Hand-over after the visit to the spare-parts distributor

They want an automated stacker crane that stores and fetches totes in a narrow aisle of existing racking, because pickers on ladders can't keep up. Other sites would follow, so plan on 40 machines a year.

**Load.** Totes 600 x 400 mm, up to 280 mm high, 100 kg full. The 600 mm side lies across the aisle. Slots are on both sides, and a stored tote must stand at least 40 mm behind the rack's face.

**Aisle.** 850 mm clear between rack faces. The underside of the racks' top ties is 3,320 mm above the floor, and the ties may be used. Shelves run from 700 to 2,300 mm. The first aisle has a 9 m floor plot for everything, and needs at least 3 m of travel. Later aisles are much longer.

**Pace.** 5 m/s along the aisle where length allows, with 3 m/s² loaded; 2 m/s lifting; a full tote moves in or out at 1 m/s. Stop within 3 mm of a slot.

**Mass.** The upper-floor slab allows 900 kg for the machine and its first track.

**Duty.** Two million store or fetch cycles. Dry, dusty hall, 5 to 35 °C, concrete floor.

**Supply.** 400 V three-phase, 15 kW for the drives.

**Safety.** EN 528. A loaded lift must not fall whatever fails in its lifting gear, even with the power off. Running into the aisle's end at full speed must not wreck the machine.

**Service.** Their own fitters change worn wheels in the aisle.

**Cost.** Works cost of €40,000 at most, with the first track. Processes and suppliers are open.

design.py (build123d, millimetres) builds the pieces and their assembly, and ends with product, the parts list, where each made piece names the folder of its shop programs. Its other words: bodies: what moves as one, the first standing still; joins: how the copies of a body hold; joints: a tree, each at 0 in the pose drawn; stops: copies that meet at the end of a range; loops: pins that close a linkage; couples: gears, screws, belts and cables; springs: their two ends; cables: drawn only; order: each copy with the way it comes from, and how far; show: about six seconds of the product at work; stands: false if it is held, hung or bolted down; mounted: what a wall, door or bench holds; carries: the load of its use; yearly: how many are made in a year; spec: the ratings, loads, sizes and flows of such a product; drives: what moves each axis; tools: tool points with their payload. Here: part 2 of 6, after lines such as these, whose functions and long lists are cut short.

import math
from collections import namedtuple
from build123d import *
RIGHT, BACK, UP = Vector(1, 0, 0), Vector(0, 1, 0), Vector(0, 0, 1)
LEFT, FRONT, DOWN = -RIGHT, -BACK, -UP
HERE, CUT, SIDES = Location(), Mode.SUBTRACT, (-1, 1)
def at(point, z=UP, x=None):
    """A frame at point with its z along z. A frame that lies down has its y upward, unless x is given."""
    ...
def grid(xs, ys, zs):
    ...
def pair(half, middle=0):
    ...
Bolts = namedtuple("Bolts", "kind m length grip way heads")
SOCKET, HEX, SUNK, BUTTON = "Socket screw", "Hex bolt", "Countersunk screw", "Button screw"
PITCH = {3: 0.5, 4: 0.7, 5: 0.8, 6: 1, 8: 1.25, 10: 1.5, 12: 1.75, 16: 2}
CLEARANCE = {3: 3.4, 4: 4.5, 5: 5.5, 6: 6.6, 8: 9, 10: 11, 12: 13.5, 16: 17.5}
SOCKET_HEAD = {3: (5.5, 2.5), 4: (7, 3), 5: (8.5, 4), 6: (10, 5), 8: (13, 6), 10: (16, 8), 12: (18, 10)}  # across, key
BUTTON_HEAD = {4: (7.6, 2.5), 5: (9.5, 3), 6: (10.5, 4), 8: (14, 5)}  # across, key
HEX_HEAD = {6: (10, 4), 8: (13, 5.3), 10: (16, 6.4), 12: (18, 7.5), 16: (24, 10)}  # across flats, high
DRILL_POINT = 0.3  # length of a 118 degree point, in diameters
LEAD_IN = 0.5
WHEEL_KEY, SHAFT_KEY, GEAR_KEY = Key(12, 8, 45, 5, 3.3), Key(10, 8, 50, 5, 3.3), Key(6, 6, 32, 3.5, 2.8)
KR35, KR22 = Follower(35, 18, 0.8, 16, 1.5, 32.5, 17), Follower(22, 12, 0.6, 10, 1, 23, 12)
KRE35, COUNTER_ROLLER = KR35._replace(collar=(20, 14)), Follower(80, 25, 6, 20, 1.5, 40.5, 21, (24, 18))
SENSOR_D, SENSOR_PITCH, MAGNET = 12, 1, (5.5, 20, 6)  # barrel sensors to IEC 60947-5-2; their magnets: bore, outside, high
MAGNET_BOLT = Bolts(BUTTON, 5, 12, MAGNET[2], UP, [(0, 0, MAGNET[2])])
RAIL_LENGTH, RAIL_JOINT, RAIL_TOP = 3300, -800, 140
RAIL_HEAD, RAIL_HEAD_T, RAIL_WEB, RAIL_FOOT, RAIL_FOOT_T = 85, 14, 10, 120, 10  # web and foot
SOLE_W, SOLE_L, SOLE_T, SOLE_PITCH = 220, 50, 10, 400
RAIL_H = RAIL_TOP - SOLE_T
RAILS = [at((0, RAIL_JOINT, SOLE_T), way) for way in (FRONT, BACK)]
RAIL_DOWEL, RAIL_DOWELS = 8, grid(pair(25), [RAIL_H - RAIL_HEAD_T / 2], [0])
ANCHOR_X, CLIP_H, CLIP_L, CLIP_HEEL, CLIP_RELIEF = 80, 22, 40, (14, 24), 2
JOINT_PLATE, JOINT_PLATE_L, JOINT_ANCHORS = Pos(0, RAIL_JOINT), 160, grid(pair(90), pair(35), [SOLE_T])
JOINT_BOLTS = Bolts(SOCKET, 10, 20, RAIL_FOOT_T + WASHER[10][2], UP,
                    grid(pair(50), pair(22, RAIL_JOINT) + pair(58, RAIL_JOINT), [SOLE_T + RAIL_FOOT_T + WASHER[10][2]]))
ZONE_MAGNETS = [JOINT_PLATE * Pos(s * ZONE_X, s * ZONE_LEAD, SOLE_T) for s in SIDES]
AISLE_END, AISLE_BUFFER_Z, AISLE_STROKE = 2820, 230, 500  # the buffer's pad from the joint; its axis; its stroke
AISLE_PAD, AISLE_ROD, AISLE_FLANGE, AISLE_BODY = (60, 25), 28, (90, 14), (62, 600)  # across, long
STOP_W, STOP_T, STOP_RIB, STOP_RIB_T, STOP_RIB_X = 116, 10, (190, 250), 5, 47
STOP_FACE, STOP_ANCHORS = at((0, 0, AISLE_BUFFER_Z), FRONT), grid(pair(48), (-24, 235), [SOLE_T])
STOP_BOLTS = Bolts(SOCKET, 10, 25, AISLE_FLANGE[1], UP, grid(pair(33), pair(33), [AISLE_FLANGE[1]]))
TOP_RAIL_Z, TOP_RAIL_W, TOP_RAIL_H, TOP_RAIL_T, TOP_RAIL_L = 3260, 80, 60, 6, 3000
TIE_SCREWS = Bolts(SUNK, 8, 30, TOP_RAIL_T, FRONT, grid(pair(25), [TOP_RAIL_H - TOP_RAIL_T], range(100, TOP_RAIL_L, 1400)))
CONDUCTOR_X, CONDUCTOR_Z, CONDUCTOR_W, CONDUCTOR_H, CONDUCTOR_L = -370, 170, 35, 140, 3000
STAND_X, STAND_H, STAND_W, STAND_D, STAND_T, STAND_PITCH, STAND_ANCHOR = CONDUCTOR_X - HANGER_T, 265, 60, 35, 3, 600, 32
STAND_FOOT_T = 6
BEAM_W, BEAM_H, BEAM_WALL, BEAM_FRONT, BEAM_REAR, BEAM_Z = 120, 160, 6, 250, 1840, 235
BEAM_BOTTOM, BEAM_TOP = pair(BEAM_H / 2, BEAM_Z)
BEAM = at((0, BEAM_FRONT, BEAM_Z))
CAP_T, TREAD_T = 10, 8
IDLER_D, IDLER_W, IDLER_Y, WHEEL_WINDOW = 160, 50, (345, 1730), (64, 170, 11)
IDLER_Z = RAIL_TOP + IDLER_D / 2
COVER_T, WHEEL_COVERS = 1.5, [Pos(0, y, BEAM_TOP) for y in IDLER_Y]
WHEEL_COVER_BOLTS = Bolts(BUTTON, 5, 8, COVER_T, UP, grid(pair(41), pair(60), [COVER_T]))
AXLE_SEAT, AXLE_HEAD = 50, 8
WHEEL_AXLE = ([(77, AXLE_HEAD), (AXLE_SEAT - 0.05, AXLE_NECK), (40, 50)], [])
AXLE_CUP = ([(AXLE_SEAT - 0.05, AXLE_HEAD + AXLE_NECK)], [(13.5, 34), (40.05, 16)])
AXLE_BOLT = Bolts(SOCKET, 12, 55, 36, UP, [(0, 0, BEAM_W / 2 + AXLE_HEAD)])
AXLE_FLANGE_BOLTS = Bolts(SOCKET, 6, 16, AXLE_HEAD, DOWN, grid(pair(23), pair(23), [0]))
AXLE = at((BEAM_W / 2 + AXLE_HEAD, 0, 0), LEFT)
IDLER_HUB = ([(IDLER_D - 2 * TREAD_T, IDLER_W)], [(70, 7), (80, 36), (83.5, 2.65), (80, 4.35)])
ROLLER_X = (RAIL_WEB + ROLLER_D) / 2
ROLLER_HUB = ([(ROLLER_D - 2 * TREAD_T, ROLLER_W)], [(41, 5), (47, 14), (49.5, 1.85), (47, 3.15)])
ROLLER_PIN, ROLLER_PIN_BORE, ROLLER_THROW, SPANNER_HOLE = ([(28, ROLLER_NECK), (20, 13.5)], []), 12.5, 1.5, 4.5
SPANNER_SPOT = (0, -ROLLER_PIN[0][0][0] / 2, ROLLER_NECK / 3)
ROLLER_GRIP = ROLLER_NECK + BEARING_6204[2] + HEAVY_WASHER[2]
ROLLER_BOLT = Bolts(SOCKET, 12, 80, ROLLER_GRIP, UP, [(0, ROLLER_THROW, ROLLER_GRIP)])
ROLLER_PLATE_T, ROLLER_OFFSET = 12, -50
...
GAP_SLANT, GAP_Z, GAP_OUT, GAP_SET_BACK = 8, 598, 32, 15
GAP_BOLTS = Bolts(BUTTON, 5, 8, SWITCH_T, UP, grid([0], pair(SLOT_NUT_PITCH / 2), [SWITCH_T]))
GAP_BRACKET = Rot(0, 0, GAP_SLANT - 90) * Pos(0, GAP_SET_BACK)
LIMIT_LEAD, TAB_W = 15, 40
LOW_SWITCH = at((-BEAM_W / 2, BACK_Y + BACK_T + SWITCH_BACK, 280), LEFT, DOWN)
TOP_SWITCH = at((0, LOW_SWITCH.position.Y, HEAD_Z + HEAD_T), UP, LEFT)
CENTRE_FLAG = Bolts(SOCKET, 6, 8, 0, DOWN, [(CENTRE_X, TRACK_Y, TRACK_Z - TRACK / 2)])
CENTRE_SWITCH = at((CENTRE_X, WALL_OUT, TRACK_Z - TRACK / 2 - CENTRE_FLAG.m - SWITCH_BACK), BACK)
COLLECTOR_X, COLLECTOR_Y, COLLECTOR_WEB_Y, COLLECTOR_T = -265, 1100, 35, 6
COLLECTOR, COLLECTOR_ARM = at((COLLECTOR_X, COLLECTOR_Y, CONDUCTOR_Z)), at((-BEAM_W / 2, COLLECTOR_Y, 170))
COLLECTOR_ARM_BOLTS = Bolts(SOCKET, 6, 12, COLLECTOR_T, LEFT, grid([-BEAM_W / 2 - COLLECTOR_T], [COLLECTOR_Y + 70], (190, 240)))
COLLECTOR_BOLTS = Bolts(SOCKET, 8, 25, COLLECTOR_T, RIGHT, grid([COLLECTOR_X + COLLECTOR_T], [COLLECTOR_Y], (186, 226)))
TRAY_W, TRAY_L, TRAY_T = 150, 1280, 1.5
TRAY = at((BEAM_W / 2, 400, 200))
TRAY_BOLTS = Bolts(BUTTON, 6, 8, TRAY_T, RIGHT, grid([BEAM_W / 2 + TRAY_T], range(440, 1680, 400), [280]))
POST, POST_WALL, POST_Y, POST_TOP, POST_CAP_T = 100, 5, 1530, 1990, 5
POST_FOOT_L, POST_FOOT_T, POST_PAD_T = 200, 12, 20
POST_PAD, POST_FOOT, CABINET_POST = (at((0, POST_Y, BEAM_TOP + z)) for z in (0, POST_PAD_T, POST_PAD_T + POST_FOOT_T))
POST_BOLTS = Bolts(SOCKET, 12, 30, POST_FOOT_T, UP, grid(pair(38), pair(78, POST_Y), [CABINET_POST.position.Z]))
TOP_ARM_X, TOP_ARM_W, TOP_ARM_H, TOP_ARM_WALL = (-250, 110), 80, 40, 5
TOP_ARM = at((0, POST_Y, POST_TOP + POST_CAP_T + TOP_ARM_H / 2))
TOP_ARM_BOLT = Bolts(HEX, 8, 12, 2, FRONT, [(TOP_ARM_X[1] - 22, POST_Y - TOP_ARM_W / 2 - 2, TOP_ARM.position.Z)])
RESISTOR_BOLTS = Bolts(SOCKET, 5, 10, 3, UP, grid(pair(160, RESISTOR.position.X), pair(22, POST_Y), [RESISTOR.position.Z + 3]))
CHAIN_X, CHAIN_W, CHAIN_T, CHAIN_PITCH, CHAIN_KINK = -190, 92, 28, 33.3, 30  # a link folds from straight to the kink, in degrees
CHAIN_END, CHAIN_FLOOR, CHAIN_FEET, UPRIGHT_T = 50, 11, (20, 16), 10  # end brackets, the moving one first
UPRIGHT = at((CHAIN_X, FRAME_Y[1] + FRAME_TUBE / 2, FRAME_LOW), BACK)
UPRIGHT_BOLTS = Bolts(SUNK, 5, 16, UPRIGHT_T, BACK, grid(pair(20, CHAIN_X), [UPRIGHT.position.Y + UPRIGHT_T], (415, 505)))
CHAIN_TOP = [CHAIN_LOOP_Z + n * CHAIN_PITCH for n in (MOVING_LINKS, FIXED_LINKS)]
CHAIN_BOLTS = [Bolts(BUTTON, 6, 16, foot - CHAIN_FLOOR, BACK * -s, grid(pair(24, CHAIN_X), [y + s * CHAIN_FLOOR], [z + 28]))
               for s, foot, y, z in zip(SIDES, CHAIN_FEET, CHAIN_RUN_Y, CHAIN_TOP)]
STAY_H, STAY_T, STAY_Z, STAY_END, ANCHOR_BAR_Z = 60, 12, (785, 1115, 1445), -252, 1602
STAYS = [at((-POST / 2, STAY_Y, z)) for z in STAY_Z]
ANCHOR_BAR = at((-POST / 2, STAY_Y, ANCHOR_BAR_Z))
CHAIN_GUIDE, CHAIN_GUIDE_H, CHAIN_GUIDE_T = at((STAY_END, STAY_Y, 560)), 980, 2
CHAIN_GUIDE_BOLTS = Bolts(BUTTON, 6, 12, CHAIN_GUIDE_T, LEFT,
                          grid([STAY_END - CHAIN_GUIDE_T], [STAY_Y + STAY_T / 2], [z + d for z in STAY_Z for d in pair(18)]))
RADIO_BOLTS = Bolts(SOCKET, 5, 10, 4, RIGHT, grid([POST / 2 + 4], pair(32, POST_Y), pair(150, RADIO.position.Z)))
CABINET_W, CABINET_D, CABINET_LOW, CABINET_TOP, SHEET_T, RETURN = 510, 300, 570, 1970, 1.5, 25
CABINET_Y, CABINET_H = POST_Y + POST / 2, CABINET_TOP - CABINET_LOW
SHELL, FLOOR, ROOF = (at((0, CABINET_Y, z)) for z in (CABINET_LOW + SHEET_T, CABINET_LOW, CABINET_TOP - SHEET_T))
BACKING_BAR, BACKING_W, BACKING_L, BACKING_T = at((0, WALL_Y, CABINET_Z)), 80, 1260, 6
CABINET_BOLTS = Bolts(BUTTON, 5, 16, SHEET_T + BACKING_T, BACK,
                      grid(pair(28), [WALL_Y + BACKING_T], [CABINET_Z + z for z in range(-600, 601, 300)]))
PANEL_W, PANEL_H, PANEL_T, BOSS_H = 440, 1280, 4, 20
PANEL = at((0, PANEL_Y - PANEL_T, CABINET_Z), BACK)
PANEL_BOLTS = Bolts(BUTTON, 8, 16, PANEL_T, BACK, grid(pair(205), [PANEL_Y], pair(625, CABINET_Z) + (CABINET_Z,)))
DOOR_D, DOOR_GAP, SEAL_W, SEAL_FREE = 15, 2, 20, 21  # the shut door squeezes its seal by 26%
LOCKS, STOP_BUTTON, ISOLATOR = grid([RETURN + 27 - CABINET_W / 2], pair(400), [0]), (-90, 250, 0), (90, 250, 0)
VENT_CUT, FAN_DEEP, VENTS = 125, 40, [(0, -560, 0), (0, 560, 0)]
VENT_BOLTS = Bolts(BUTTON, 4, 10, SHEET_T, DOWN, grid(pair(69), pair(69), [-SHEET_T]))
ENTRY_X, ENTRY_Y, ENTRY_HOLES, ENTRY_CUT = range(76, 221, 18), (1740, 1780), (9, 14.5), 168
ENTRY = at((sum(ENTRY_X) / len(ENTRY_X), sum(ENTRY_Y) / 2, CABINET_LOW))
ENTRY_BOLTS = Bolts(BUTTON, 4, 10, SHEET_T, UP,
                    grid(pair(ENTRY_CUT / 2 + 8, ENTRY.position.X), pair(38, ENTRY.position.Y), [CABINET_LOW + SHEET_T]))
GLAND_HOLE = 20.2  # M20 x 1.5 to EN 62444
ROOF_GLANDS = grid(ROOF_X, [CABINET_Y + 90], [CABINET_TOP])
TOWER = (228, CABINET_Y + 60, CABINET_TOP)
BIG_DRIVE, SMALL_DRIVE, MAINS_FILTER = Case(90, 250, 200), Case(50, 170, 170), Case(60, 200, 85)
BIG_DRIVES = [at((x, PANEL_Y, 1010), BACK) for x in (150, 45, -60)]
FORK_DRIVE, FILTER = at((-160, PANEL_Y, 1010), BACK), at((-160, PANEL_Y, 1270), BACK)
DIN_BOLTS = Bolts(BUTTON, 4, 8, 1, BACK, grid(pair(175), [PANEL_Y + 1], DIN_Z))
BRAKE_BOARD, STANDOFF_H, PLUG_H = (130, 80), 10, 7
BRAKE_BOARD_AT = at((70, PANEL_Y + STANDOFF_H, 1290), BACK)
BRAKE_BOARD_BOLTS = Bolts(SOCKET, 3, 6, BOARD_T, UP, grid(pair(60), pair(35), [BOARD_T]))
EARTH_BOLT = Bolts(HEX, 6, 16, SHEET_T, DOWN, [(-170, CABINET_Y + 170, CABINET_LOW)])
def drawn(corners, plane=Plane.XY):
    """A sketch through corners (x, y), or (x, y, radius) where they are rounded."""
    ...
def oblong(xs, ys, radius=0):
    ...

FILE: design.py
def mirrored(half):
    """The whole outline from its half at +x."""
    return half + [(-c[0], *c[1:]) for c in reversed(half)]


def fourfold(quarter):
    """The whole outline from the quarter of it that faces +x."""
    return [(c * x - s * y, s * x + c * y, *r) for c, s in ((1, 0), (0, 1), (-1, 0), (0, -1)) for x, y, *r in quarter]


def octagon(side, diagonal, radius=0):
    """A square with its corners cut off, diagonal across the cuts."""
    return fourfold([(side / 2, y, radius) for y in pair(diagonal / math.sqrt(2) - side / 2)])


def folded(line, t):
    """The section of a sheet whose middle follows line, with square bends of one thickness inside radius."""
    ways = [(Vector(b) - Vector(a)).normalized() for a, b in zip(line, line[1:])]
    faces = []
    for s in SIDES:
        out = [UP.cross(w) * (s * t / 2) for w in ways]
        shifts = [out[0], *(a + b for a, b in zip(out, out[1:])), out[-1]]
        radii = [0, *(t if a.cross(b).Z * s > 0 else 2 * t for a, b in zip(ways, ways[1:])), 0]
        faces.append([(p[0] + d.X, p[1] + d.Y, r) for p, d, r in zip(line, shifts, radii)])
    return faces[0] + faces[1][::-1]


def prism(corners, span, plane=Plane.XY, mode=Mode.ADD):
    extrude(drawn(corners, plane.offset(span[0])), amount=span[1] - span[0], dir=plane.z_dir, mode=mode)


def block(xs, ys, zs, mode=Mode.ADD):
    with Locations((xs[0], ys[0], zs[0])):
        Box(xs[1] - xs[0], ys[1] - ys[0], zs[1] - zs[0], align=Align.MIN, mode=mode)


def blocks(middles, size, mode=Mode.ADD):
    with Locations(*middles):
        Box(*size, mode=mode)


def rods(d, starts, way, length, frame=HERE, mode=Mode.ADD):
    """Cylinders from starts along way, both given in the frame in which the piece stands at frame."""
    with Locations(*[frame.inverse() * at(p, way) for p in starts]):
        Cylinder(d / 2, length, align=(Align.CENTER, Align.CENTER, Align.MIN), mode=mode)


def disc(d, span, mode=Mode.ADD):
    rods(d, [(0, 0, span[0])], UP, span[1] - span[0], mode=mode)


def holes(d, starts, way, depth, frame=HERE):
    rods(d, starts, way, depth, frame, CUT)


def cones(d, starts, way, depth, frame=HERE):
    with Locations(*[frame.inverse() * at(p, way) for p in starts]):
        Cone(d / 2, 0, depth, align=(Align.CENTER, Align.CENTER, Align.MIN), mode=CUT)


def blind_holes(d, starts, way, depth, frame=HERE):
    holes(d, starts, way, depth, frame)
    cones(d, [Vector(p) + way * depth for p in starts], way, DRILL_POINT * d, frame)


def clearance_holes(bolts, frame=HERE):
    holes(CLEARANCE[bolts.m], bolts.heads, -bolts.way, bolts.grip, frame)
    if bolts.kind == SUNK:
        cones(2.24 * bolts.m, bolts.heads, -bolts.way, 1.12 * bolts.m, frame)


def mouths(bolts):
    return [Vector(p) - bolts.way * bolts.grip for p in bolts.heads]


def thread_depth(bolts):
    return math.ceil(bolts.length - bolts.grip + 1.5 * PITCH[bolts.m])


def tapped_holes(bolts, frame=HERE, through=None):
    """The threads for bolts: through a wall that thick, or blind with the tap drill three pitches deeper."""
    holes(bolts.m, mouths(bolts), -bolts.way, through or thread_depth(bolts), frame)
    if not through:
        pitch = PITCH[bolts.m]
        blind_holes(round(bolts.m - pitch, 1), mouths(bolts), -bolts.way, thread_depth(bolts) + 3 * pitch, frame)


def hollow_section(w, h, wall, span, plane=Plane.XY):
    """Cold-formed to EN 10219."""
    prism(oblong(pair(w / 2), pair(h / 2), 2 * wall), span, plane)
    prism(oblong(pair(w / 2 - wall), pair(h / 2 - wall), wall), span, plane, CUT)


def hexagon(flats, span, mode=Mode.ADD):
    r = flats / math.sqrt(3)
    prism([(r * math.cos(k * math.pi / 3), r * math.sin(k * math.pi / 3)) for k in range(6)], span, mode=mode)


def is_groove(steps, k, side):
    return 0 < k < len(steps) - 1 and all(side * (steps[j][0] - steps[k][0]) > 0 for j in (k - 1, k + 1))


def contour(steps, side, lead=LEAD_IN):
    """(radius, z) along the outside (side 1) or the bore (-1), with a lead-in on each edge but a groove's."""
    points, z = [], 0
    for k, (d, length) in enumerate(steps):
        for j, end, way in ((k - 1, z, 1), (k + 1, z + length, -1)):
            proud = j in (-1, len(steps)) or side * (d - steps[j][0]) > 2 * lead and not is_groove(steps, j, side)
            points += [(d / 2 - side * lead, end), (d / 2, end + way * lead)][::way] if proud else [(d / 2, end)]
        z += length
    return points


def spun(section, mode=Mode.ADD):
    revolve(drawn(section, Plane.XZ), Axis.Z, mode=mode)


def turned(outside, bore, mode=Mode.ADD, lead=LEAD_IN):
    rim = contour(outside, 1, lead)
    spun(rim + (contour(bore, -1)[::-1] if bore else [(0, rim[-1][1]), (0, 0)]), mode)


def key_seat(key, d, z):
    """The floor of a shaft's keyway, on its +x side."""
    return at((d / 2 - key.shaft, 0, z), RIGHT, UP)


def slot(length, width, depth, frame=HERE, mode=Mode.ADD):
    with BuildSketch(Plane(frame)) as shape:
        SlotOverall(length, width)
    extrude(shape.sketch, amount=depth, mode=mode)


def hub_keyway(key, d, span):
    block((0, d / 2 + key.hub), pair(key.w / 2), span, CUT)


def tooth_gaps(teeth):
    """The gaps of a 20 degree involute gear that has a tooth on +x."""
    pressure, r = math.radians(20), MODULE * teeth / 2
    base, root = r * math.cos(pressure), r - 1.25 * MODULE

    def flank(radius, s):
        lean = math.acos(min(base / radius, 1))
        half = (math.pi * MODULE / 2 + BACKLASH) / (2 * r) + math.tan(lean) - lean - math.tan(pressure) + pressure
        return radius * math.cos(half), s * radius * math.sin(half)

    low, high = max(base, root), r + 1.1 * MODULE
    with BuildSketch() as gap:
        with BuildLine():
            for s in SIDES:
                ThreePointArc(flank(low, s), flank(r, s), flank(high, s))
                if low > root:
                    Line(flank(root, s), flank(low, s))
            for radius in (root, high):
                Line(flank(radius, -1), flank(radius, 1))
        make_face()
    with BuildSketch() as gaps:
        with PolarLocations(0, teeth, start_angle=180 / teeth):
            add(gap.sketch)
    return gaps.sketch


ALONG_Y = Plane(at((0, 0, 0), BACK))


# ---- Track

RAIL_SECTION = mirrored([
    (RAIL_FOOT / 2, 0, 1), (RAIL_FOOT / 2, RAIL_FOOT_T, 1), (RAIL_WEB / 2, RAIL_FOOT_T, 6),
    (RAIL_WEB / 2, RAIL_H - RAIL_HEAD_T, 6), (RAIL_HEAD / 2, RAIL_H - RAIL_HEAD_T, 2), (RAIL_HEAD / 2, RAIL_H, 2)])


def make_floor_rail():
    with BuildPart() as rail:
        prism(RAIL_SECTION, (0, RAIL_LENGTH))
        blind_holes(RAIL_DOWEL, RAIL_DOWELS, UP, 21)
        clearance_holes(JOINT_BOLTS, RAILS[0])
    return rail.part


def make_top_rail():
    under = TOP_RAIL_H - TOP_RAIL_T
    with BuildPart() as rail:
        prism(mirrored([(RAIL_WEB / 2, 0, 2), (RAIL_WEB / 2, under, 4),
                        (TOP_RAIL_W / 2, under, 1), (TOP_RAIL_W / 2, TOP_RAIL_H, 1)]),
              (0, TOP_RAIL_L))
        clearance_holes(TIE_SCREWS)
    return rail.part


def make_sole_plate():
    with BuildPart() as plate:
        prism(oblong(pair(SOLE_W / 2), pair(SOLE_L / 2), 4), (0, SOLE_T))
        holes(CLEARANCE[12], grid(pair(ANCHOR_X), [0], [0]), UP, SOLE_T)
    return plate.part


def make_joint_plate():
    with BuildPart() as plate:
        prism(oblong(pair(SOLE_W / 2), pair(JOINT_PLATE_L / 2), 4), (0, SOLE_T))
        holes(CLEARANCE[12], JOINT_ANCHORS, DOWN, SOLE_T)
        tapped_holes(JOINT_BOLTS, JOINT_PLATE, SOLE_T)
        for magnet in ZONE_MAGNETS:
            tapped_holes(MAGNET_BOLT, magnet.inverse() * JOINT_PLATE, SOLE_T)
    return plate.part


def make_rail_clip():
    edge, (heel, back) = RAIL_FOOT / 2 - ANCHOR_X, CLIP_HEEL
    with BuildPart() as clip:
        prism([(edge, CLIP_RELIEF, 1), (heel - CLIP_RELIEF, CLIP_RELIEF, 1), (heel, 0, 1), (back, 0, 1), (back, CLIP_H, 4),
               (edge - 16, CLIP_H, 6), (edge - 16, RAIL_FOOT_T, 1), (edge, RAIL_FOOT_T, 0.5)],
              pair(CLIP_L / 2))
        holes(CLEARANCE[12], [(0, 0, 0)], BACK, CLIP_H)
    return clip.part


def make_end_stop():
    with BuildPart() as stop:
        prism(mirrored([(STOP_W / 2, SOLE_T - AISLE_BUFFER_Z), (STOP_W / 2, AISLE_FLANGE[0] / 2 + 3, 10)]), (-STOP_T, 0))
        disc(AISLE_BODY[0] + 1, (-STOP_T, 0), CUT)
        tapped_holes(STOP_BOLTS, through=STOP_T)
    return stop.part


def make_stop_foot():
    (x, front, _), (_, rear, _) = STOP_ANCHORS[-2:]
    with BuildPart() as foot:
        prism(oblong(pair(x + 20), (front - 20, rear + 20), 10), (0, SOLE_T))
        prism(oblong(pair(STOP_RIB_X - 17), (STOP_T + 25, STOP_RIB[0]), 15), (0, SOLE_T), mode=CUT)  # for the grout
        holes(CLEARANCE[12], STOP_ANCHORS, DOWN, SOLE_T)
    return foot.part


def make_stop_rib():
    length, height = STOP_RIB
    with BuildPart() as rib:
        prism([(8, 0), (length, 0), (length, 10), (10, height), (0, height), (0, 8)], (0, STOP_RIB_T))
    return rib.part


def make_conductor_post():
    mid, side = -STAND_T / 2, (STAND_W - STAND_T) / 2
    with BuildPart() as post:
        prism(folded([(-STAND_D, -side), (mid, -side), (mid, side), (-STAND_D, side)], STAND_T), (STAND_FOOT_T, STAND_H))
        holes(CLEARANCE[6], [(0, 0, CONDUCTOR_Z)], LEFT, STAND_T)
    return post.part


def make_conductor_foot():
    with BuildPart() as foot:
        prism(oblong((-STAND_D - 5, STAND_ANCHOR + 22), pair(STAND_W / 2 + 8), 5), (0, STAND_FOOT_T))
        holes(CLEARANCE[12], [(STAND_ANCHOR, 0, 0)], UP, STAND_FOOT_T)
    return foot.part


# ---- Base

def make_base_beam():
    w, length, r = WHEEL_WINDOW
    with BuildPart() as beam:
        hollow_section(BEAM_W, BEAM_H, BEAM_WALL, (0, BEAM_REAR - BEAM_FRONT), ALONG_Y)
        for y, cover in zip(IDLER_Y, WHEEL_COVERS):
            prism(oblong(pair(w / 2), pair(length / 2, y - BEAM_FRONT), r), pair(BEAM_H / 2), mode=CUT)
            for bolts, frame in ((WHEEL_COVER_BOLTS, cover), (AXLE_FLANGE_BOLTS, Pos(0, y, IDLER_Z) * AXLE)):
                tapped_holes(bolts, frame.inverse() * BEAM, BEAM_WALL)
        holes(AXLE_SEAT, grid([-BEAM_W / 2], IDLER_Y, [IDLER_Z]), RIGHT, BEAM_W, BEAM)
        holes(12, grid([0], FRAME_Y, [BEAM_TOP]), DOWN, BEAM_WALL, BEAM)  # lift buffers
        for bolts in (TRAY_BOLTS, COLLECTOR_ARM_BOLTS, ROPE_TENSIONER_BOLTS):
            tapped_holes(bolts, BEAM, BEAM_WALL)
        for bolts, frame in [(LASER_BRACKET_BOLTS, LASER_BRACKETS[1]), (SWITCH_BOLTS, LOW_SWITCH),
                             *((ZONE_BOLTS, frame) for frame in (*ZONE_BRACKETS, REAR_LIMIT))]:
            tapped_holes(bolts, frame.inverse() * BEAM, BEAM_WALL)
    return beam.part


def make_wheel_cover():
    with BuildPart() as cover:
        prism(oblong(pair(BEAM_W / 2 - 2 * BEAM_WALL), pair(WHEEL_WINDOW[1] / 2 + 3), 4), (0, COVER_T))
        clearance_holes(WHEEL_COVER_BOLTS)
    return cover.part


def make_beam_cap():
    with BuildPart() as cap:
        prism(oblong(pair(BEAM_W / 2 + 7), pair(BEAM_H / 2 + 7), 12), (0, CAP_T))
    return cap.part


def make_pivot_bar():
    with BuildPart() as bar:
        block(pair(PIVOT_BAR_L / 2), pair(PIVOT_BAR_W / 2), (0, PIVOT_BAR_H))
        holes(BUSH_D, grid(pair(DRIVE_X), [0], [0]), UP, PIVOT_BAR_H)
        chamfer(bar.edges().filter_by(GeomType.CIRCLE), LEAD_IN)
    return bar.part


def make_nose_bar():
    with BuildPart() as bar:
        block(pair(NOSE_W / 2), (0, PIVOT_Y - PIVOT_BAR_W / 2 - NOSE.position.Y), pair(NOSE_H / 2))
        holes(TIE_HOLE, [(-NOSE_W / 2, TIE_Y, NOSE_Z)], RIGHT, NOSE_W, NOSE)
    return bar.part


def make_tail_bar():
    with BuildPart() as bar:
        block(pair(NOSE_W / 2), (0, REAR_END - END_T - NOSE_FLANGE_T - CAP_T - BEAM_REAR), pair(NOSE_H / 2))
    return bar.part


def make_end_flange():
    with BuildPart() as flange:
        prism(oblong(pair(END_W / 2 - 2), pair(NOSE_H / 2 + 10), 8), (0, NOSE_FLANGE_T))
        tapped_holes(END_BOLTS, Pos(0, 0, -NOSE_FLANGE_T), NOSE_FLANGE_T)
    return flange.part


def make_end_plate():
    with BuildPart() as plate:
        prism(mirrored([(END_W / 2, END_LOW, 3), (END_W / 2, END_HIGH, 10)]), (0, END_T))
        clearance_holes(END_BOLTS)
        tapped_holes(BRUSH_BOLTS, through=END_T)
    return plate.part


def make_roller_plate():
    with BuildPart() as plate:
        prism(mirrored([(ROLLER_X + 20, ROLLER_OFFSET - 25, 12), (ROLLER_X + 20, ROLLER_OFFSET + 25, 12),
                        (HOOK_X + HOOK_T + 4, HOOK_OFFSET + HOOK_W / 2 + 5, 6)]), (0, ROLLER_PLATE_T))
        for roller, hook in zip(GUIDE_ROLLERS, HOOKS):
            tapped_holes(ROLLER_BOLT, roller.inverse(), ROLLER_PLATE_T)
            tapped_holes(HOOK_BOLTS, hook.inverse(), ROLLER_PLATE_T)
    return plate.part


def make_rail_hook():
    with BuildPart() as hook:
        block(pair(HOOK_W / 2), (-HOOK_H, 0), (0, HOOK_T))
        holes(COUNTER_ROLLER.collar[0], [(0, HOOK_EYE, 0)], UP, HOOK_T)
        clearance_holes(HOOK_BOLTS)
    return hook.part


def make_wheel_axle():
    with BuildPart() as axle:
        turned(*WHEEL_AXLE)
        tapped_holes(AXLE_BOLT, Pos(0, 0, -BEAM_W / 2 - AXLE_HEAD))
        clearance_holes(AXLE_FLANGE_BOLTS)
    return axle.part


def plain_turned(sizes):
    with BuildPart() as piece:
        turned(*sizes)
    return piece.part


def ring(bore, outside, length):
    with BuildPart() as piece:
        disc(outside, (0, length))
        disc(bore, (0, length), CUT)
    return piece.part


def tyre(hub):
    d, width = hub[0][0]
    with BuildPart() as piece:
        disc(d + 2 * TREAD_T, (0, width))
        turned(hub[0], [], CUT)
    return piece.part


def make_axle_cup():
    return plain_turned(AXLE_CUP)


def make_idle_wheel_hub():
    return plain_turned(IDLER_HUB)


def make_idle_wheel_tread():
    return tyre(IDLER_HUB)


def make_guide_roller_hub():
    return plain_turned(ROLLER_HUB)


def make_guide_roller_tread():
    return tyre(ROLLER_HUB)


def make_roller_pin():
    with BuildPart() as pin:
        turned(*ROLLER_PIN)
        holes(ROLLER_PIN_BORE, ROLLER_BOLT.heads, DOWN, ROLLER_GRIP)
        blind_holes(SPANNER_HOLE, [SPANNER_SPOT], BACK, SPANNER_HOLE)
    return pin.part


def make_cable_tray():
    mid = TRAY_T / 2
    with BuildPart() as tray:
        prism(folded([(mid, 95), (mid, mid), (TRAY_W - mid, mid), (TRAY_W - mid, 55)], TRAY_T), (-TRAY_L, 0), Plane.XZ)
        clearance_holes(TRAY_BOLTS, TRAY)
    return tray.part


def make_collector_arm():
    mid, out = -COLLECTOR_T / 2, COLLECTOR_X + (BEAM_W + COLLECTOR_T) / 2
    with BuildPart() as arm:
        prism(folded([(mid, 90), (mid, COLLECTOR_WEB_Y), (out, COLLECTOR_WEB_Y), (out, -20)], COLLECTOR_T), (0, 90))
        for bolts in (COLLECTOR_ARM_BOLTS, COLLECTOR_BOLTS):
            clearance_holes(bolts, COLLECTOR_ARM)
    return arm.part


def angle_bracket(t, width, leg, shelf):
    """Its leg lies on z = 0 and hangs toward -y; the top of its shelf is y = 0."""
    prism(folded([(-leg, t / 2), (-t / 2, t / 2), (-t / 2, shelf)], t), pair(width / 2), Plane.YZ)


def make_laser_bracket():
    with BuildPart() as bracket:
        angle_bracket(BRACKET_T, 90, 45, 105)
        for bolts in (LASER_BRACKET_BOLTS, LASER_BOLTS):
            clearance_holes(bolts)
    return bracket.part


def switch_bracket(bolts):
    with BuildPart() as bracket:
        angle_bracket(SWITCH_T, 44, 8 - bolts.heads[0][1], SWITCH_OUT + 13)
        clearance_holes(bolts)
        holes(12.5, [SWITCH.position], BACK, SWITCH_T)
    return bracket.part


def make_switch_bracket():
    return switch_bracket(SWITCH_BOLTS)


def make_zone_bracket():
    return switch_bracket(ZONE_BOLTS)


# ---- Pinch drive

def make_arm_plate():
    with BuildPart() as plate:
        prism([(ARM_IN, ARM_FRONT, 8), (ARM_OUT, ARM_FRONT, 14), (ARM_OUT, 75, 30), (28, PIVOT_Y + 28, 24),
               (-28, PIVOT_Y + 28, 24), (ARM_IN, 75, 30)], (0, ARM_T))
        disc(ARM_BORE, (0, ARM_T), CUT)
        holes(PIVOT_D, [(0, PIVOT_Y, 0)], UP, ARM_T)
        chamfer([e for e in plate.edges() if e.is_closed], LEAD_IN)
        clearance_holes(GEARBOX_BOLTS, Pos(0, 0, -ARM_T))
        for x, y in BLOCK_SPOTS:
            clearance_holes(BLOCK_BOLTS[0], Pos(-x, -y, -ARM_T))
        holes(CLEARANCE[6], NOSE_SENSOR_HOLES, UP, ARM_T)
    return plate.part


def make_arm_block():
    with BuildPart() as piece:
        block(pair(BLOCK_T / 2), pair(BLOCK_W / 2), (0, ARM_GAP))
        for d, depth in ((TIE_HOLE, BLOCK_T), WASHER_SEAT):
            holes(d, [(BLOCK_T / 2, 0, NOSE_Z - ARM_LOW - ARM_T)], LEFT, depth)
        for bolts in BLOCK_BOLTS:
            tapped_holes(bolts)
    return piece.part


def make_bearing_housing():
    return plain_turned(BEARING_HOUSING)


def keyed_shaft(sizes, keys):
    with BuildPart() as shaft:
        turned(*sizes)
        for key, d, z in keys:
            slot(key.length, key.w, key.h, key_seat(key, d, z), CUT)
        tapped_holes(SHAFT_BOLT)
    return shaft.part


def make_drive_shaft():
    return keyed_shaft(DRIVE_SHAFT, DRIVE_KEYS)


def make_drive_wheel_hub():
    with BuildPart() as hub:
        turned(*DRIVE_HUB)
        hub_keyway(WHEEL_KEY, 40, (0, HUB_LENGTH))
    return hub.part


def make_drive_wheel_tread():
    return tyre(DRIVE_HUB)


def make_end_washer():
    return plain_turned(END_WASHER)


def make_pivot_pin():
    return plain_turned(PIVOT_PIN)


def make_limit_bracket():
    mid, out = -LIMIT_T / 2, LIMIT_X - DRIVE_X
    with BuildPart() as bracket:
        prism(folded([(56, mid), (out - mid, mid), (out - mid, 38)], LIMIT_T), (-LIMIT_Y - 16, 120), Plane.XZ)
        holes(CLEARANCE[6], NOSE_SENSOR_HOLES, DOWN, LIMIT_T)
        holes(12.5, [(out, LIMIT_Y, LIMIT_Z - ARM_LOW)], RIGHT, LIMIT_T)
    return bracket.part

# ---- Pedestal, mast and head

def make_pedestal_side():
    frame, low = PEDESTAL_SIDES[1], BEAM_TOP - HOIST_Z
    with BuildPart() as side:
        prism(oblong((MAST_FRONT - HOIST_Y, PEDESTAL_REAR), (low, low + PEDESTAL_H)), (0, PEDESTAL_T))
        disc(PEDESTAL_BORE, (0, PEDESTAL_T), CUT)
        chamfer(side.edges().filter_by(GeomType.CIRCLE).sort_by(Axis.Z)[-1], LEAD_IN)
        holes(CABLE_WAY_D, [(PEDESTAL_X, CABLE_WAY_Y, PEDESTAL_EXIT_Z)], LEFT, PEDESTAL_T, frame)
        tapped_holes(HOIST_GEARBOX_BOLTS, frame, PEDESTAL_T)
        tapped_holes(FLANGE_BEARING_BOLTS, PEDESTAL_SIDES[0], PEDESTAL_T)
        tapped_holes(HOIST_GUARD_BOLTS, frame)
    return side.part


def make_hoist_guard():
    mid, top = COVER_T / 2, PEDESTAL_H + 3
    with BuildPart() as cover:
        prism(folded([(8, mid), (top, mid), (top, -10)], COVER_T), pair(PEDESTAL_X), Plane.YZ)
        clearance_holes(HOIST_GUARD_BOLTS, HOIST_GUARD)
    return cover.part


def make_pedestal_front():
    with BuildPart() as front:
        prism(mirrored([(PEDESTAL_X, 0), (PEDESTAL_X + 10, 20), (PEDESTAL_X + 10, PEDESTAL_H)]), (0, PEDESTAL_FRONT_T))
        tapped_holes(LASER_BRACKET_BOLTS, LASER_BRACKETS[0].inverse() * PEDESTAL_FRONT, PEDESTAL_FRONT_T)
    return front.part


def mast_plate(ys, t, belt_to=0):
    """A plate across the mast, with the ways for the belt's return and for the head's cables."""
    belt = HOIST_Y - BELT_LAND - MAST_FRONT
    prism(oblong(pair(FOOT_W / 2), ys, 12), (0, t))
    prism(oblong(pair(BELT_W / 2 + 8), (belt - 13, belt + belt_to + 13), 8), (0, t), mode=CUT)
    holes(CABLE_WAY_D, [(0, CABLE_WAY_Y - MAST_FRONT, 0)], UP, t)


def make_pedestal_top():
    with BuildPart() as top:
        mast_plate((FOOT_FRONT, FOOT_REAR), FOOT_T)
        tapped_holes(FOOT_BOLTS, PEDESTAL_TOP, FOOT_T)
        holes(MAST_DOWEL, FOOT_DOWELS, UP, FOOT_T)
    return top.part


def make_mast_foot():
    with BuildPart() as foot:
        mast_plate((FOOT_FRONT, FOOT_REAR), FOOT_T)
        clearance_holes(FOOT_BOLTS, MAST_FOOT)
        holes(MAST_DOWEL, FOOT_DOWELS, UP, FOOT_T)
    return foot.part


def make_mast_tube():
    with BuildPart() as mast:
        hollow_section(MAST_W, MAST_D, MAST_WALL, (0, MAST_TOP - MAST_LOW))
    return mast.part


def make_mast_spine():
    with BuildPart() as spine:
        hollow_section(SPINE, SPINE, SPINE_WALL, (0, MAST_TOP - MAST_LOW))
        tapped_holes(GUIDE_BOLTS, MAST_SPINE, SPINE_WALL)
        for magnet in LIFT_MAGNETS:
            tapped_holes(MAGNET_BOLT, magnet.inverse() * MAST_SPINE, SPINE_WALL)
    return spine.part


def make_guide_bar():
    with BuildPart() as bar:
        block(pair(GUIDE_W / 2), (0, GUIDE_T), (0, MAST_TOP - MAST_LOW - 2 * GUIDE_END))
        clearance_holes(GUIDE_BOLTS, GUIDE)
    return bar.part


def make_mast_flange():
    with BuildPart() as flange:
        mast_plate((-28, MAST_D + 12), FLANGE_T)  # ends short of the guide, so that the carriage goes on from above
        clearance_holes(HEAD_BOLTS, MAST_FLANGE)
    return flange.part


def make_head_base():
    with BuildPart() as base:
        mast_plate((-28, 348), HEAD_T, 2 * BELT_LAND)
        tapped_holes(HEAD_BOLTS, HEAD_BASE, HEAD_T)
        holes(8, TOP_BUFFERS, UP, HEAD_T, HEAD_BASE)
        clearance_holes(GOVERNOR_BOLTS, HEAD_BASE)
        prism(oblong(pair(TAB_W / 2 + 6), pair(BACK_T, BACK_Y + BACK_T / 2 - MAST_FRONT), 4), (0, HEAD_T), mode=CUT)  # for the tab
        tapped_holes(SWITCH_BOLTS, TOP_SWITCH.inverse() * HEAD_BASE, HEAD_T)
    return base.part


def make_head_cheek():
    low = HEAD_Z + HEAD_T - HEAD_PULLEY_Z
    with BuildPart() as cheek:
        prism([(HEAD_FRONT, low), (HEAD_REAR, low), (HEAD_REAR, 40, 20),
               (HEAD_REAR - 50, low + HEAD_H), (HEAD_FRONT, low + HEAD_H)],
              (0, HEAD_CHEEK_T))
        disc(AXLE_SEAT, (0, HEAD_CHEEK_T), CUT)
        tapped_holes(AXLE_FLANGE_BOLTS, Pos(0, 0, AXLE_HEAD), HEAD_CHEEK_T)
    return cheek.part


def make_head_top():
    y = TOP_ROLLER_Y - HOIST_Y
    with BuildPart() as top:
        prism(mirrored([(100, HEAD_FRONT - 10, 20), (100, y + 30, 20), (70, HEAD_REAR - 40, 10)]), (0, HEAD_T))
        holes(ROLLER_BOLT.m, grid(pair(ROLLER_X), [y + ROLLER_THROW], [0]), UP, HEAD_T)
    return top.part


def make_head_pulley():
    with BuildPart() as pulley:
        turned(*HEAD_PULLEY)
        holes(PULLEY_HOLE, [p.position for p in PolarLocations(PULLEY_HOLES_R, 6, 30).locations], UP, PULLEY_W)
    return pulley.part


def make_hoist_shaft():
    return keyed_shaft(HOIST_SHAFT, HOIST_KEYS)


def make_hoist_spacer():
    return plain_turned(HOIST_SPACER)


# ---- Carriage

def cross_tube():
    h = FRAME_TOP - FRAME_LOW
    hollow_section(FRAME_TUBE, h, FRAME_WALL, pair(FRAME_W / 2), Plane.YZ)
    holes(CLEARANCE[GUARD_BOLT.m], grid(pair(GUARD_X), [0], [h / 2]), DOWN, FRAME_WALL)
    holes(14, grid(pair(GUARD_X), [0], [-h / 2]), UP, FRAME_WALL)  # for the guard's screws and their driver


def make_front_tube():
    with BuildPart() as tube:
        cross_tube()
    return tube.part


def make_rear_tube():
    with BuildPart() as tube:
        cross_tube()
        for bolts in (UPRIGHT_BOLTS, BOX_BOLTS):
            tapped_holes(bolts, CROSS_TUBES[1], FRAME_WALL)
    return tube.part


def make_fork_bearer():
    with BuildPart() as tube:
        hollow_section(FRAME_TUBE, FRAME_TUBE, BEARER_WALL, (0, FRAME_Y[1] - FRAME_Y[0] - FRAME_TUBE), ALONG_Y)
        tapped_holes(FORK_BOLTS, FORK.inverse() * BEARERS[0], BEARER_WALL)
    return tube.part


def make_back_plate():
    side, top = CHEEK_X + CHEEK_T / 2, CHEEK_TOP - FRAME_LOW
    low = LOW_SWITCH.position.Z - LIFT[0] - LIMIT_LEAD - FRAME_LOW
    high = TOP_SWITCH.position.Z + SWITCH_OUT - LIFT[1] + LIMIT_LEAD - FRAME_LOW
    with BuildPart() as plate:
        prism(mirrored([(55, 12, 8), (70, -27, 20), (70, low, 3), (side, low, 3), (side, top, 5),
                        (TAB_W / 2, top, 10), (TAB_W / 2, high, 5)]), (0, BACK_T))
        holes(CLEARANCE[10], BACK_HOLES, UP, BACK_T)
        for middles, length, angle in BACK_SLOTS:
            for middle in middles:
                slot(length, CLEARANCE[10], BACK_T, Pos(*middle) * Rot(0, 0, angle), CUT)
        clearance_holes(SLACK_BOLTS, BACK_PLATE)
    return plate.part


def make_back_rib():
    rear = FRAME_TUBE + 0.6
    with BuildPart() as rib:
        prism([(0, 0), (rear, 0, 2 * FRAME_WALL), (rear, -RIB_TAIL), (rear + RIB_T, -RIB_TAIL), (FRAME_TUBE + RIB_RIM, 0, 20),
               (45, 75, 100), (10, RIB_H), (0, RIB_H)], (0, RIB_T))
    return rib.part


def make_bearer_saddle():
    w, h, mid = FRAME_TUBE / 2, (FRAME_TOP - FRAME_LOW) / 2, BEARERS[0].position.Z - CROSS_TUBES[0].position.Z
    x, y, tip = w + SADDLE_RIM, h + SADDLE_RIM, w - 2 * BEARER_WALL
    with BuildPart() as saddle:
        prism([(-x, -y, 20), (x, -y, 20), (SADDLE_REACH, mid - tip, 12), (SADDLE_REACH, mid + tip, 12), (x, y, 20), (-x, y, 20)],
              (0, SADDLE_T))
        prism(oblong((-w - 0.6, w), pair(h + 0.3), 2 * FRAME_WALL), (0, SADDLE_T), mode=CUT)
    return saddle.part


CATCH_NOTCH = oblong((-CHEEK_D - 2 * NOTCH_R, -CHEEK_NECK), pair(CATCH_H / 2 + 0.1), NOTCH_R)


def make_roller_cheek():
    frame = CHEEKS[1]
    with BuildPart() as cheek:
        block((-CHEEK_D, 0), pair(CHEEK_H / 2), (0, CHEEK_T))
        for s in SIDES:
            prism([(NOTCH_X, s * NOTCH_Y, NOTCH_R), (NOTCH_X, s * CHEEK_H), (-CHEEK_D, s * CHEEK_H), (-CHEEK_D, s * NOTCH_Y)],
                  (0, CHEEK_T), mode=CUT)
        for seats in ROLLER_SEATS:  # reamed for the stud's shank, and tapped beyond it
            holes(KR35.stud, *seats)
        prism(CATCH_NOTCH, (0, CHEEK_T), mode=CUT)
        holes(KRE35.collar[0], ECCENTRIC_SEATS, DOWN, CHEEK_T)
        holes(NUT_POCKET[0], ECCENTRIC_SEATS, DOWN, NUT_POCKET[1])
        holes(SENSOR_D, [LIFT_ZONE_SWITCH.position], LEFT, CHEEK_T, frame)
        tapped_holes(CHEEK_BOLTS, frame)
        clearance_holes(CATCH_BOLTS._replace(m=SHOULDER_D), frame)
    return cheek.part


def make_tension_block():
    with BuildPart() as lug:
        Box(*TENSION_LUG)
        for bolts in (LUG_BOLTS, TENSION_BOLT):
            clearance_holes(bolts, TENSION_LUGS[1])
    return lug.part


def make_belt_block():
    with BuildPart() as piece:
        block(pair(CLAMP_BLOCK_W / 2), pair(CLAMP_H / 2), (0, CLAMP_BLOCK_T))
        clearance_holes(CLAMP_BOLTS)
        for bolts in (MOUNT_BOLTS, LUG_BOLTS):
            tapped_holes(bolts, CLAMP_BLOCKS[1], CLAMP_BLOCK_T)
    return piece.part


def guard_profile(length):
    half, lip = PROFILE / 2, PROFILE / 2 - SLOT_LIP
    side = [(half, 4), (lip, 4), (lip, 8), (9.5, 8), (6, 4.5)]
    with BuildPart() as profile:
        prism(fourfold([(x, -y) for x, y in side] + side[::-1] + [(half, half, 2)]), (0, length))
        disc(GUARD_BOLT.m - PITCH[GUARD_BOLT.m], (0, length), CUT)
        for z, way in ((0, UP), (length, DOWN)):
            holes(GUARD_BOLT.m, [(0, 0, z)], way, thread_depth(GUARD_BOLT))
    return profile.part


def make_guard_post():
    return guard_profile(GUARD_Z - PROFILE / 2 - FRAME_TOP)


def make_guard_cross_rail():
    return guard_profile(2 * GUARD_X - PROFILE)


def make_guard_side_rail():
    return guard_profile(FRAME_Y[1] - FRAME_Y[0] - PROFILE)


def make_sensor_wing():
    with BuildPart() as wing:
        prism([(-58, -28, 3), (14, -28, 3), (18, 22, 3), (-44, 80, 3), (-58, 80, 3)], (0, WING_T))
        clearance_holes(WING_BOLTS)
        holes(12.5, [WING_EYE], UP, WING_T)
    return wing.part


def make_gap_bracket():
    with BuildPart() as bracket:
        angle_bracket(SWITCH_T, 40, GAP_SET_BACK + 10, GAP_OUT + 13)
        clearance_holes(GAP_BOLTS, GAP_BRACKET)
        holes(12.5, [(0, 0, GAP_OUT)], FRONT, SWITCH_T)
    return bracket.part


def make_guide_leg():
    """It stands on a bearer, with x toward the fork; its ear holds the slot sensor under the tote."""
    (u, v), top = SLOT_SENSOR, TOTE_GUIDE_Z - BEARER_TOP
    with BuildPart() as leg:
        prism([(0, 0), (26, 0), (26, v - 40, 20), (u + 17, v - 17, 8), (u + 17, v + 17, 8), (10, v + 17, 4), (10, top),
               (-10, top), (-10, v - 20, 20), (0, v - 45, 20)], (0, GUIDE_LEG_T))
        holes(12.5, [(u, v, 0)], UP, GUIDE_LEG_T)
        tapped_holes(TOTE_GUIDE_BOLTS, GUIDE_LEGS[0])
    return leg.part


def make_tote_guide():
    half, (length, flare) = TOTE_GUIDE_W / 2, TOTE_FLARE
    with BuildPart() as guide:
        prism(mirrored([(TOTE_GUIDE_L / 2, -half, 3), (TOTE_GUIDE_L / 2, half - flare, 5), (TOTE_GUIDE_L / 2 - length, half, 100)]),
              (0, TOTE_GUIDE_T))
        clearance_holes(TOTE_GUIDE_BOLTS, TOTE_GUIDE)
    return guide.part


def make_chain_upright():
    top = round(CHAIN_TOP[0]) + CHAIN_END - FRAME_LOW
    with BuildPart() as upright:
        prism(mirrored([(35, 8, 5), (35, top - 150, 20), (50, top - 110, 20), (50, top - 5, 8)]), (0, UPRIGHT_T))
        clearance_holes(UPRIGHT_BOLTS, UPRIGHT)
        tapped_holes(CHAIN_BOLTS[0], UPRIGHT, UPRIGHT_T)
    return upright.part


# ---- Fork

def make_fork_foot():
    with BuildPart() as foot:
        prism(oblong(pair(FRAME_TUBE / 2), pair(156), 6), (0, FORK_FOOT_T))
        for bolts in (FORK_BOLTS, WALL_BOLTS):
            clearance_holes(bolts, FORK_FEET[0])
    return foot.part


def make_fork_wall():
    frame = WALLS[0]
    with BuildPart() as wall:
        prism(mirrored([(BELLY_X + 2, SPACER_RISE - BELLY_D - 3, 4), (BELLY_X + 2, 0, 4), (FORK_L / 2, 0, 2),
                        (FORK_L / 2, WALL_TOP - WALL_LOW, 2)]), (0, WALL_T))
        holes(FORK_SPIGOT, [FORK_GEARBOX.position], BACK, WALL_T, frame)
        chamfer(wall.edges().filter_by(lambda e: e.is_closed).sort_by(Axis.Z)[-1], LEAD_IN)
        holes(KR22.stud, grid(FORK_ROLLER_X + SIDE_PAD_X, [-WALL_OUT], [TRACK_Z]), BACK, WALL_T, frame)
        for bolts in (TIE_BOLTS[0], PIN_BOLTS[0]):
            clearance_holes(bolts, frame)
        tapped_holes(FORK_GEARBOX_BOLTS, frame, WALL_T)
        tapped_holes(SWITCH_BOLTS, CENTRE_SWITCH.inverse() * WALLS[1], WALL_T)
        tapped_holes(WALL_BOLTS, frame)
    return wall.part


def wall_spacer(frame, horn, top):
    """A plate between the fork's walls, with a horn that rises to top."""
    low = 52
    prism([(-WALL_IN, SPACER_RISE), (WALL_IN, SPACER_RISE), (WALL_IN, low), (horn[1], low, 2), (horn[1], top - WALL_LOW, 2),
           (horn[0], top - WALL_LOW, 2), (horn[0], low, 4), (-WALL_IN, low)], (0, TIE_T))
    for bolts in TIE_BOLTS:
        tapped_holes(bolts, frame)


def make_fork_tie():
    with BuildPart() as tie:
        wall_spacer(FORK_TIE, pair(10, CHAIN_Y), SHEAVE_Z - SHEAVE_R + 10)
        holes(CLEARANCE[6], [(CHAIN_Y, SHEAVE_Z - SHEAVE_R - WALL_LOW, 0)], UP, TIE_T)
    return tie.part


def make_fork_stop():
    with BuildPart() as stop:
        wall_spacer(FORK_STOP, (12, 25), SHEAVE_Z)
        tapped_holes(GEAR_GUARD_BOLTS, FORK_STOP)
    return stop.part


def make_gear_guard():
    mid = -COVER_T / 2
    half = [(FORK_STOP_X + TIE_T / 2, mid), (BELLY_X, mid), (BELLY_X, mid - BELLY_D)]
    with BuildPart() as pan:
        prism(folded(mirrored(half), COVER_T), pair(WALL_IN - 1), Plane.XZ)
        clearance_holes(GEAR_GUARD_BOLTS, GEAR_GUARD)
    return pan.part


def make_fork_gear():
    with BuildPart() as gear:
        turned(*FORK_GEAR)
        extrude(tooth_gaps(GEAR_TEETH), amount=GEAR_W, dir=UP, mode=CUT)
        hub_keyway(GEAR_KEY, 20, (0, FORK_GEAR[1][0][1]))
    return gear.part


def make_fork_pinion():
    with BuildPart() as pinion:
        turned(*FORK_PINION)
        extrude(tooth_gaps(PINION_TEETH), amount=GEAR_W, dir=UP, mode=CUT)
    return pinion.part


def make_pinion_pin():
    with BuildPart() as pin:
        turned(*PINION_PIN)
        for bolts in PIN_BOLTS:
            tapped_holes(bolts, PINION_PINS[0])
    return pin.part


def make_fork_rack():
    pitch, line, slope = math.pi * MODULE, MODULE - RACK_H, math.tan(math.radians(20))
    half = pitch / 4 + BACKLASH / 2
    gap = mirrored([(-half - MODULE * slope, line - MODULE), (1.25 * MODULE * slope - half, line + 1.25 * MODULE)])
    teeth = [((k - RACK_GAPS // 2) * pitch + x, z) for k in range(RACK_GAPS) for x, z in gap]
    with BuildPart() as rack:
        block(pair(FORK_L / 2), pair(GEAR_W / 2), (-RACK_H, 0))
        tapped_holes(RACK_BOLTS, MIDDLE_PLATE)
        prism(teeth + mirrored([(FORK_L, -2 * RACK_H)]), pair(GEAR_W), Plane.XZ, CUT)
    return rack.part


def make_fork_track():
    flank = mirrored([(FORK_L / 2, GROOVE_W / 2 + GROOVE_FLARE[1]), (FORK_L / 2 - GROOVE_FLARE[0], GROOVE_W / 2)])
    with BuildPart() as track:
        Box(FORK_L, TRACK, TRACK)
        for y in pair((TRACK - GROOVE_D) / 2):
            prism(flank + [(x, -z) for x, z in flank[::-1]], pair(GROOVE_D / 2, y), Plane.XZ, CUT)
        for bolts in (TRACK_BOLTS, CENTRE_FLAG):
            tapped_holes(bolts, TRACKS[1])
    return track.part


def make_middle_plate():
    with BuildPart() as plate:
        prism(oblong(pair(FORK_L / 2), pair(TRACK_Y + TRACK / 2), 3), (0, MIDDLE_T))
        for s in SIDES:
            prism(oblong(pair(24.5, s * SHEAVE_X), pair(7, s * CHAIN_Y), 2), (0, MIDDLE_T), mode=CUT)  # keeps a chain on its sheave
        for bolts in (TRACK_BOLTS, RACK_BOLTS):
            clearance_holes(bolts, MIDDLE_PLATE)
        for turn in HALF_TURNS:
            clearance_holes(SHEAVE_BLOCK_BOLTS, turn * MIDDLE_PLATE)
            tapped_holes(PLATEN_STOP, turn * MIDDLE_PLATE, MIDDLE_T)
    return plate.part


def make_sheave_block():
    with BuildPart() as piece:
        block(SHEAVE_BLOCK_X, pair(7.5), (-20, 0))
        holes(8, [(0, -7.5, SHEAVE_Z - TRACK_TOP)], BACK, 15)
        tapped_holes(SHEAVE_BLOCK_BOLTS, SHEAVE_BLOCK)
    return piece.part


def make_chain_sheave():
    return plain_turned(SHEAVE)


def make_fork_skirt():
    with BuildPart() as skirt:
        block(pair(FORK_L / 2), pair(SKIRT_T / 2), (-SKIRT_H, 0))
        holes(KR22.stud, grid(FORK_ROLLER_X + SIDE_PAD_X, [-SKIRT_T / 2], [TRACK_Z - PLATEN_Z]), BACK, SKIRT_T)
        tapped_holes(SKIRT_BOLTS, SKIRTS[0])
    return skirt.part


def make_fork_platen():
    with BuildPart() as platen:
        prism(oblong(pair(FORK_L / 2), pair(PLATEN_W / 2), 3), (0, PLATEN_T))
        clearance_holes(SKIRT_BOLTS, PLATEN)
        for turn in HALF_TURNS:
            clearance_holes(CHAIN_BLOCK_BOLTS, turn * PLATEN)
    return platen.part


def make_platen_mat():
    with BuildPart() as mat:
        prism(oblong(pair(FORK_L / 2 - 3), pair(PLATEN_W / 2 - 3), 6), (0, MAT_T))
        for turn in HALF_TURNS:  # over the screws' heads
            holes(15, SKIRT_BOLTS.heads + CHAIN_BLOCK_BOLTS.heads, UP, MAT_T, turn * Pos(0, 0, FORK_TOP))
    return mat.part


def make_side_pad():
    with BuildPart() as pad:
        turned(*SIDE_PAD, lead=SIDE_PAD_LEAD)
    return pad.part


def make_chain_block():
    with BuildPart() as piece:
        block(pair(CHAIN_BLOCK_L / 2), pair(18), (-CHAIN_BLOCK_T, 0))
        holes(6, [(-CHAIN_BLOCK_L / 2, 0, SHEAVE_Z + SHEAVE_R - PLATEN_Z)], RIGHT, CHAIN_BLOCK_L)
        tapped_holes(CHAIN_BLOCK_BOLTS, CHAIN_BLOCK, CHAIN_BLOCK_T)
    return piece.part


# ---- Cabinet post

def make_post_pad():
    with BuildPart() as pad:
        prism(oblong(pair(BEAM_W / 2), pair(POST_FOOT_L / 2), 10), (0, POST_PAD_T))
        prism(oblong(pair(36), pair(55), 12), (0, POST_PAD_T), mode=CUT)
        tapped_holes(POST_BOLTS, POST_PAD, POST_PAD_T)
    return pad.part


def make_post_foot():
    with BuildPart() as foot:
        prism(oblong(pair(BEAM_W / 2), pair(POST_FOOT_L / 2), 10), (0, POST_FOOT_T))
        clearance_holes(POST_BOLTS, POST_FOOT)
    return foot.part


def make_cabinet_post():
    with BuildPart() as post:
        hollow_section(POST, POST, POST_WALL, (0, POST_TOP - CABINET_POST.position.Z))
        for bolts in (CABINET_BOLTS, RADIO_BOLTS):
            tapped_holes(bolts, CABINET_POST, POST_WALL)
    return post.part


def make_post_cap():
    with BuildPart() as cap:
        prism(oblong(pair(POST / 2 + 6), pair(POST / 2 + 6), 8), (0, POST_CAP_T))
    return cap.part

def make_top_arm():
    with BuildPart() as arm:
        hollow_section(TOP_ARM_W, TOP_ARM_H, TOP_ARM_WALL, TOP_ARM_X, Plane.YZ)
        for bolts in (RESISTOR_BOLTS, TOP_ARM_BOLT):
            tapped_holes(bolts, TOP_ARM, TOP_ARM_WALL)
    return arm.part


def make_arm_gusset():
    with BuildPart() as gusset:
        prism([(8, -38, 3), (45, -38, 3), (45, 36, 3), (-26, 36, 3)], (0, POST_CAP_T))
        holes(CLEARANCE[8], [(-10, 26, 0)], UP, POST_CAP_T)
    return gusset.part


def make_chain_stay():
    with BuildPart() as stay:
        block((STAY_END + POST / 2, 0), (0, STAY_T), pair(STAY_H / 2))
        tapped_holes(CHAIN_GUIDE_BOLTS, STAYS[0])
    return stay.part


def make_chain_anchor_bar():
    with BuildPart() as bar:
        block((CHAIN_X - CHAIN_W / 2 + POST / 2, 0), (0, STAY_T), pair(STAY_H / 2))
        tapped_holes(CHAIN_BOLTS[1], ANCHOR_BAR, STAY_T)
    return bar.part


def make_chain_guide():
    mid = -CHAIN_GUIDE_T / 2
    with BuildPart() as guide:
        prism(folded([(mid, STAY_T + 4), (mid, -60), (-14, -60)], CHAIN_GUIDE_T), (0, CHAIN_GUIDE_H))
        clearance_holes(CHAIN_GUIDE_BOLTS, CHAIN_GUIDE)
    return guide.part


# ---- Cabinet

def make_cabinet_shell():
    x, y = (CABINET_W - SHEET_T) / 2, CABINET_D - SHEET_T / 2
    half = [(CABINET_W / 2 - RETURN, y), (x, y), (x, SHEET_T / 2)]
    with BuildPart() as shell:
        prism(folded(mirrored(half), SHEET_T), (0, CABINET_H - 2 * SHEET_T))
        clearance_holes(CABINET_BOLTS, SHELL)
    return shell.part


def make_backing_bar():
    with BuildPart() as bar:
        block(pair(BACKING_W / 2), (0, BACKING_T), pair(BACKING_L / 2))
        clearance_holes(CABINET_BOLTS, BACKING_BAR)
    return bar.part


def cabinet_end(lip):
    """Floor (lip 1) or roof (-1), with the lip that the door's seal bears on."""
    mid, flat = SHEET_T / 2, CABINET_D - 2 * SHEET_T
    prism(mirrored([(CABINET_W / 2, 0, 2 * SHEET_T), (CABINET_W / 2, flat - 1)]), (0, SHEET_T))
    prism(folded([(flat - 10, mid), (CABINET_D - mid, mid), (CABINET_D - mid, mid + lip * RETURN)], SHEET_T),
          pair(CABINET_W / 2 - RETURN - 0.5), Plane.YZ)


def make_cabinet_floor():
    x, y, _ = ENTRY.position - FLOOR.position
    with BuildPart() as floor:
        cabinet_end(1)
        prism(oblong(pair(ENTRY_CUT / 2, x), pair(31, y), 5), (0, SHEET_T), mode=CUT)
        for bolts in (ENTRY_BOLTS, EARTH_BOLT):
            clearance_holes(bolts, FLOOR)
    return floor.part


def make_cabinet_roof():
    with BuildPart() as roof:
        cabinet_end(-1)
        holes(GLAND_HOLE, ROOF_GLANDS + [TOWER], DOWN, SHEET_T, ROOF)
    return roof.part


def make_cabinet_door():
    mid = -SHEET_T / 2
    with BuildPart() as door:
        for plane, across, along in ((Plane.XZ, CABINET_W, CABINET_H), (Plane.YZ, CABINET_H, CABINET_W)):
            prism(folded(mirrored([(across / 2 + mid, -DOOR_D), (across / 2 + mid, mid)]), SHEET_T),
                  pair(along / 2 - 3 * SHEET_T), plane)
        holes(22.3, [STOP_BUTTON, ISOLATOR], DOWN, SHEET_T)  # IEC 60947-5-1
        holes(19.2, LOCKS, DOWN, SHEET_T)
        for x, y, _ in VENTS:
            prism(oblong(pair(VENT_CUT / 2, x), pair(VENT_CUT / 2, y), 2), (-SHEET_T, 0), mode=CUT)
            clearance_holes(VENT_BOLTS, Pos(-x, -y))
    return door.part


def case_bolts(case):
    return Bolts(SOCKET, 4, 8, 3, UP, grid([0], pair(case.h / 2 + 8), [3]))


def make_mounting_panel():
    cases = [(BIG_DRIVE, frame) for frame in BIG_DRIVES] + [(SMALL_DRIVE, FORK_DRIVE), (MAINS_FILTER, FILTER)]
    with BuildPart() as panel:
        prism(oblong(pair(PANEL_W / 2), pair(PANEL_H / 2), 5), (0, PANEL_T))
        clearance_holes(PANEL_BOLTS, PANEL)
        tapped_holes(DIN_BOLTS, PANEL, PANEL_T)
        for case, frame in cases:
            tapped_holes(case_bolts(case), frame.inverse() * PANEL, PANEL_T)
        tapped_holes(BRAKE_BOARD_BOLTS._replace(grip=BOARD_T + STANDOFF_H), BRAKE_BOARD_AT.inverse() * PANEL, PANEL_T)
    return panel.part


def bare_board(size, bolts):
    with BuildPart() as board:
        block(pair(size[0] / 2), pair(size[1] / 2), (0, BOARD_T))
        holes(3.2, bolts.heads, DOWN, BOARD_T)
    return board.part


def make_brake_board():
    return bare_board(BRAKE_BOARD, BRAKE_BOARD_BOLTS)


def make_sensor_board():
    return bare_board(SENSOR_BOARD, SENSOR_BOARD_BOLTS)


# ---- Standard parts

def shank(m, length):
    return [(0, -length), (m / 2 - 0.4, -length), (m / 2, 0.4 - length)]


def make_socket_screw(m, length):
    head, key = SOCKET_HEAD[m]
    with BuildPart() as screw:
        spun(shank(m, length) + [(m / 2, 0), (head / 2, 0), (head / 2, 0.9 * m), (head / 2 - 0.1 * m, m), (0, m)])
        hexagon(key, (0.45 * m, m), CUT)
    return screw.part


def make_button_screw(m, length):
    head, key = BUTTON_HEAD[m]
    with BuildPart() as screw:
        spun(shank(m, length)
             + [(m / 2, 0), (head / 2, 0), (head / 2, 0.1 * m), (0.4 * head, 0.35 * m), (0.24 * head, 0.55 * m), (0, 0.55 * m)])
        hexagon(key, (0.2 * m, m), CUT)
    return screw.part


def make_countersunk_screw(m, length):
    with BuildPart() as screw:
        spun(shank(m, length) + [(m / 2, -0.62 * m), (1.12 * m, 0), (0, 0)])
        hexagon(BUTTON_HEAD[m][1], (-0.4 * m, 0), CUT)
    return screw.part


def make_hex_bolt(m, length):
    with BuildPart() as bolt:
        spun(shank(m, length) + [(m / 2, 0), (0, 0)])
        hexagon(HEX_HEAD[m][0], (0, HEX_HEAD[m][1]))
    return bolt.part


def hex_nut(d, flats, height):
    with BuildPart() as nut:
        hexagon(flats, (0, height))
        disc(d, (0, height), CUT)
    return nut.part
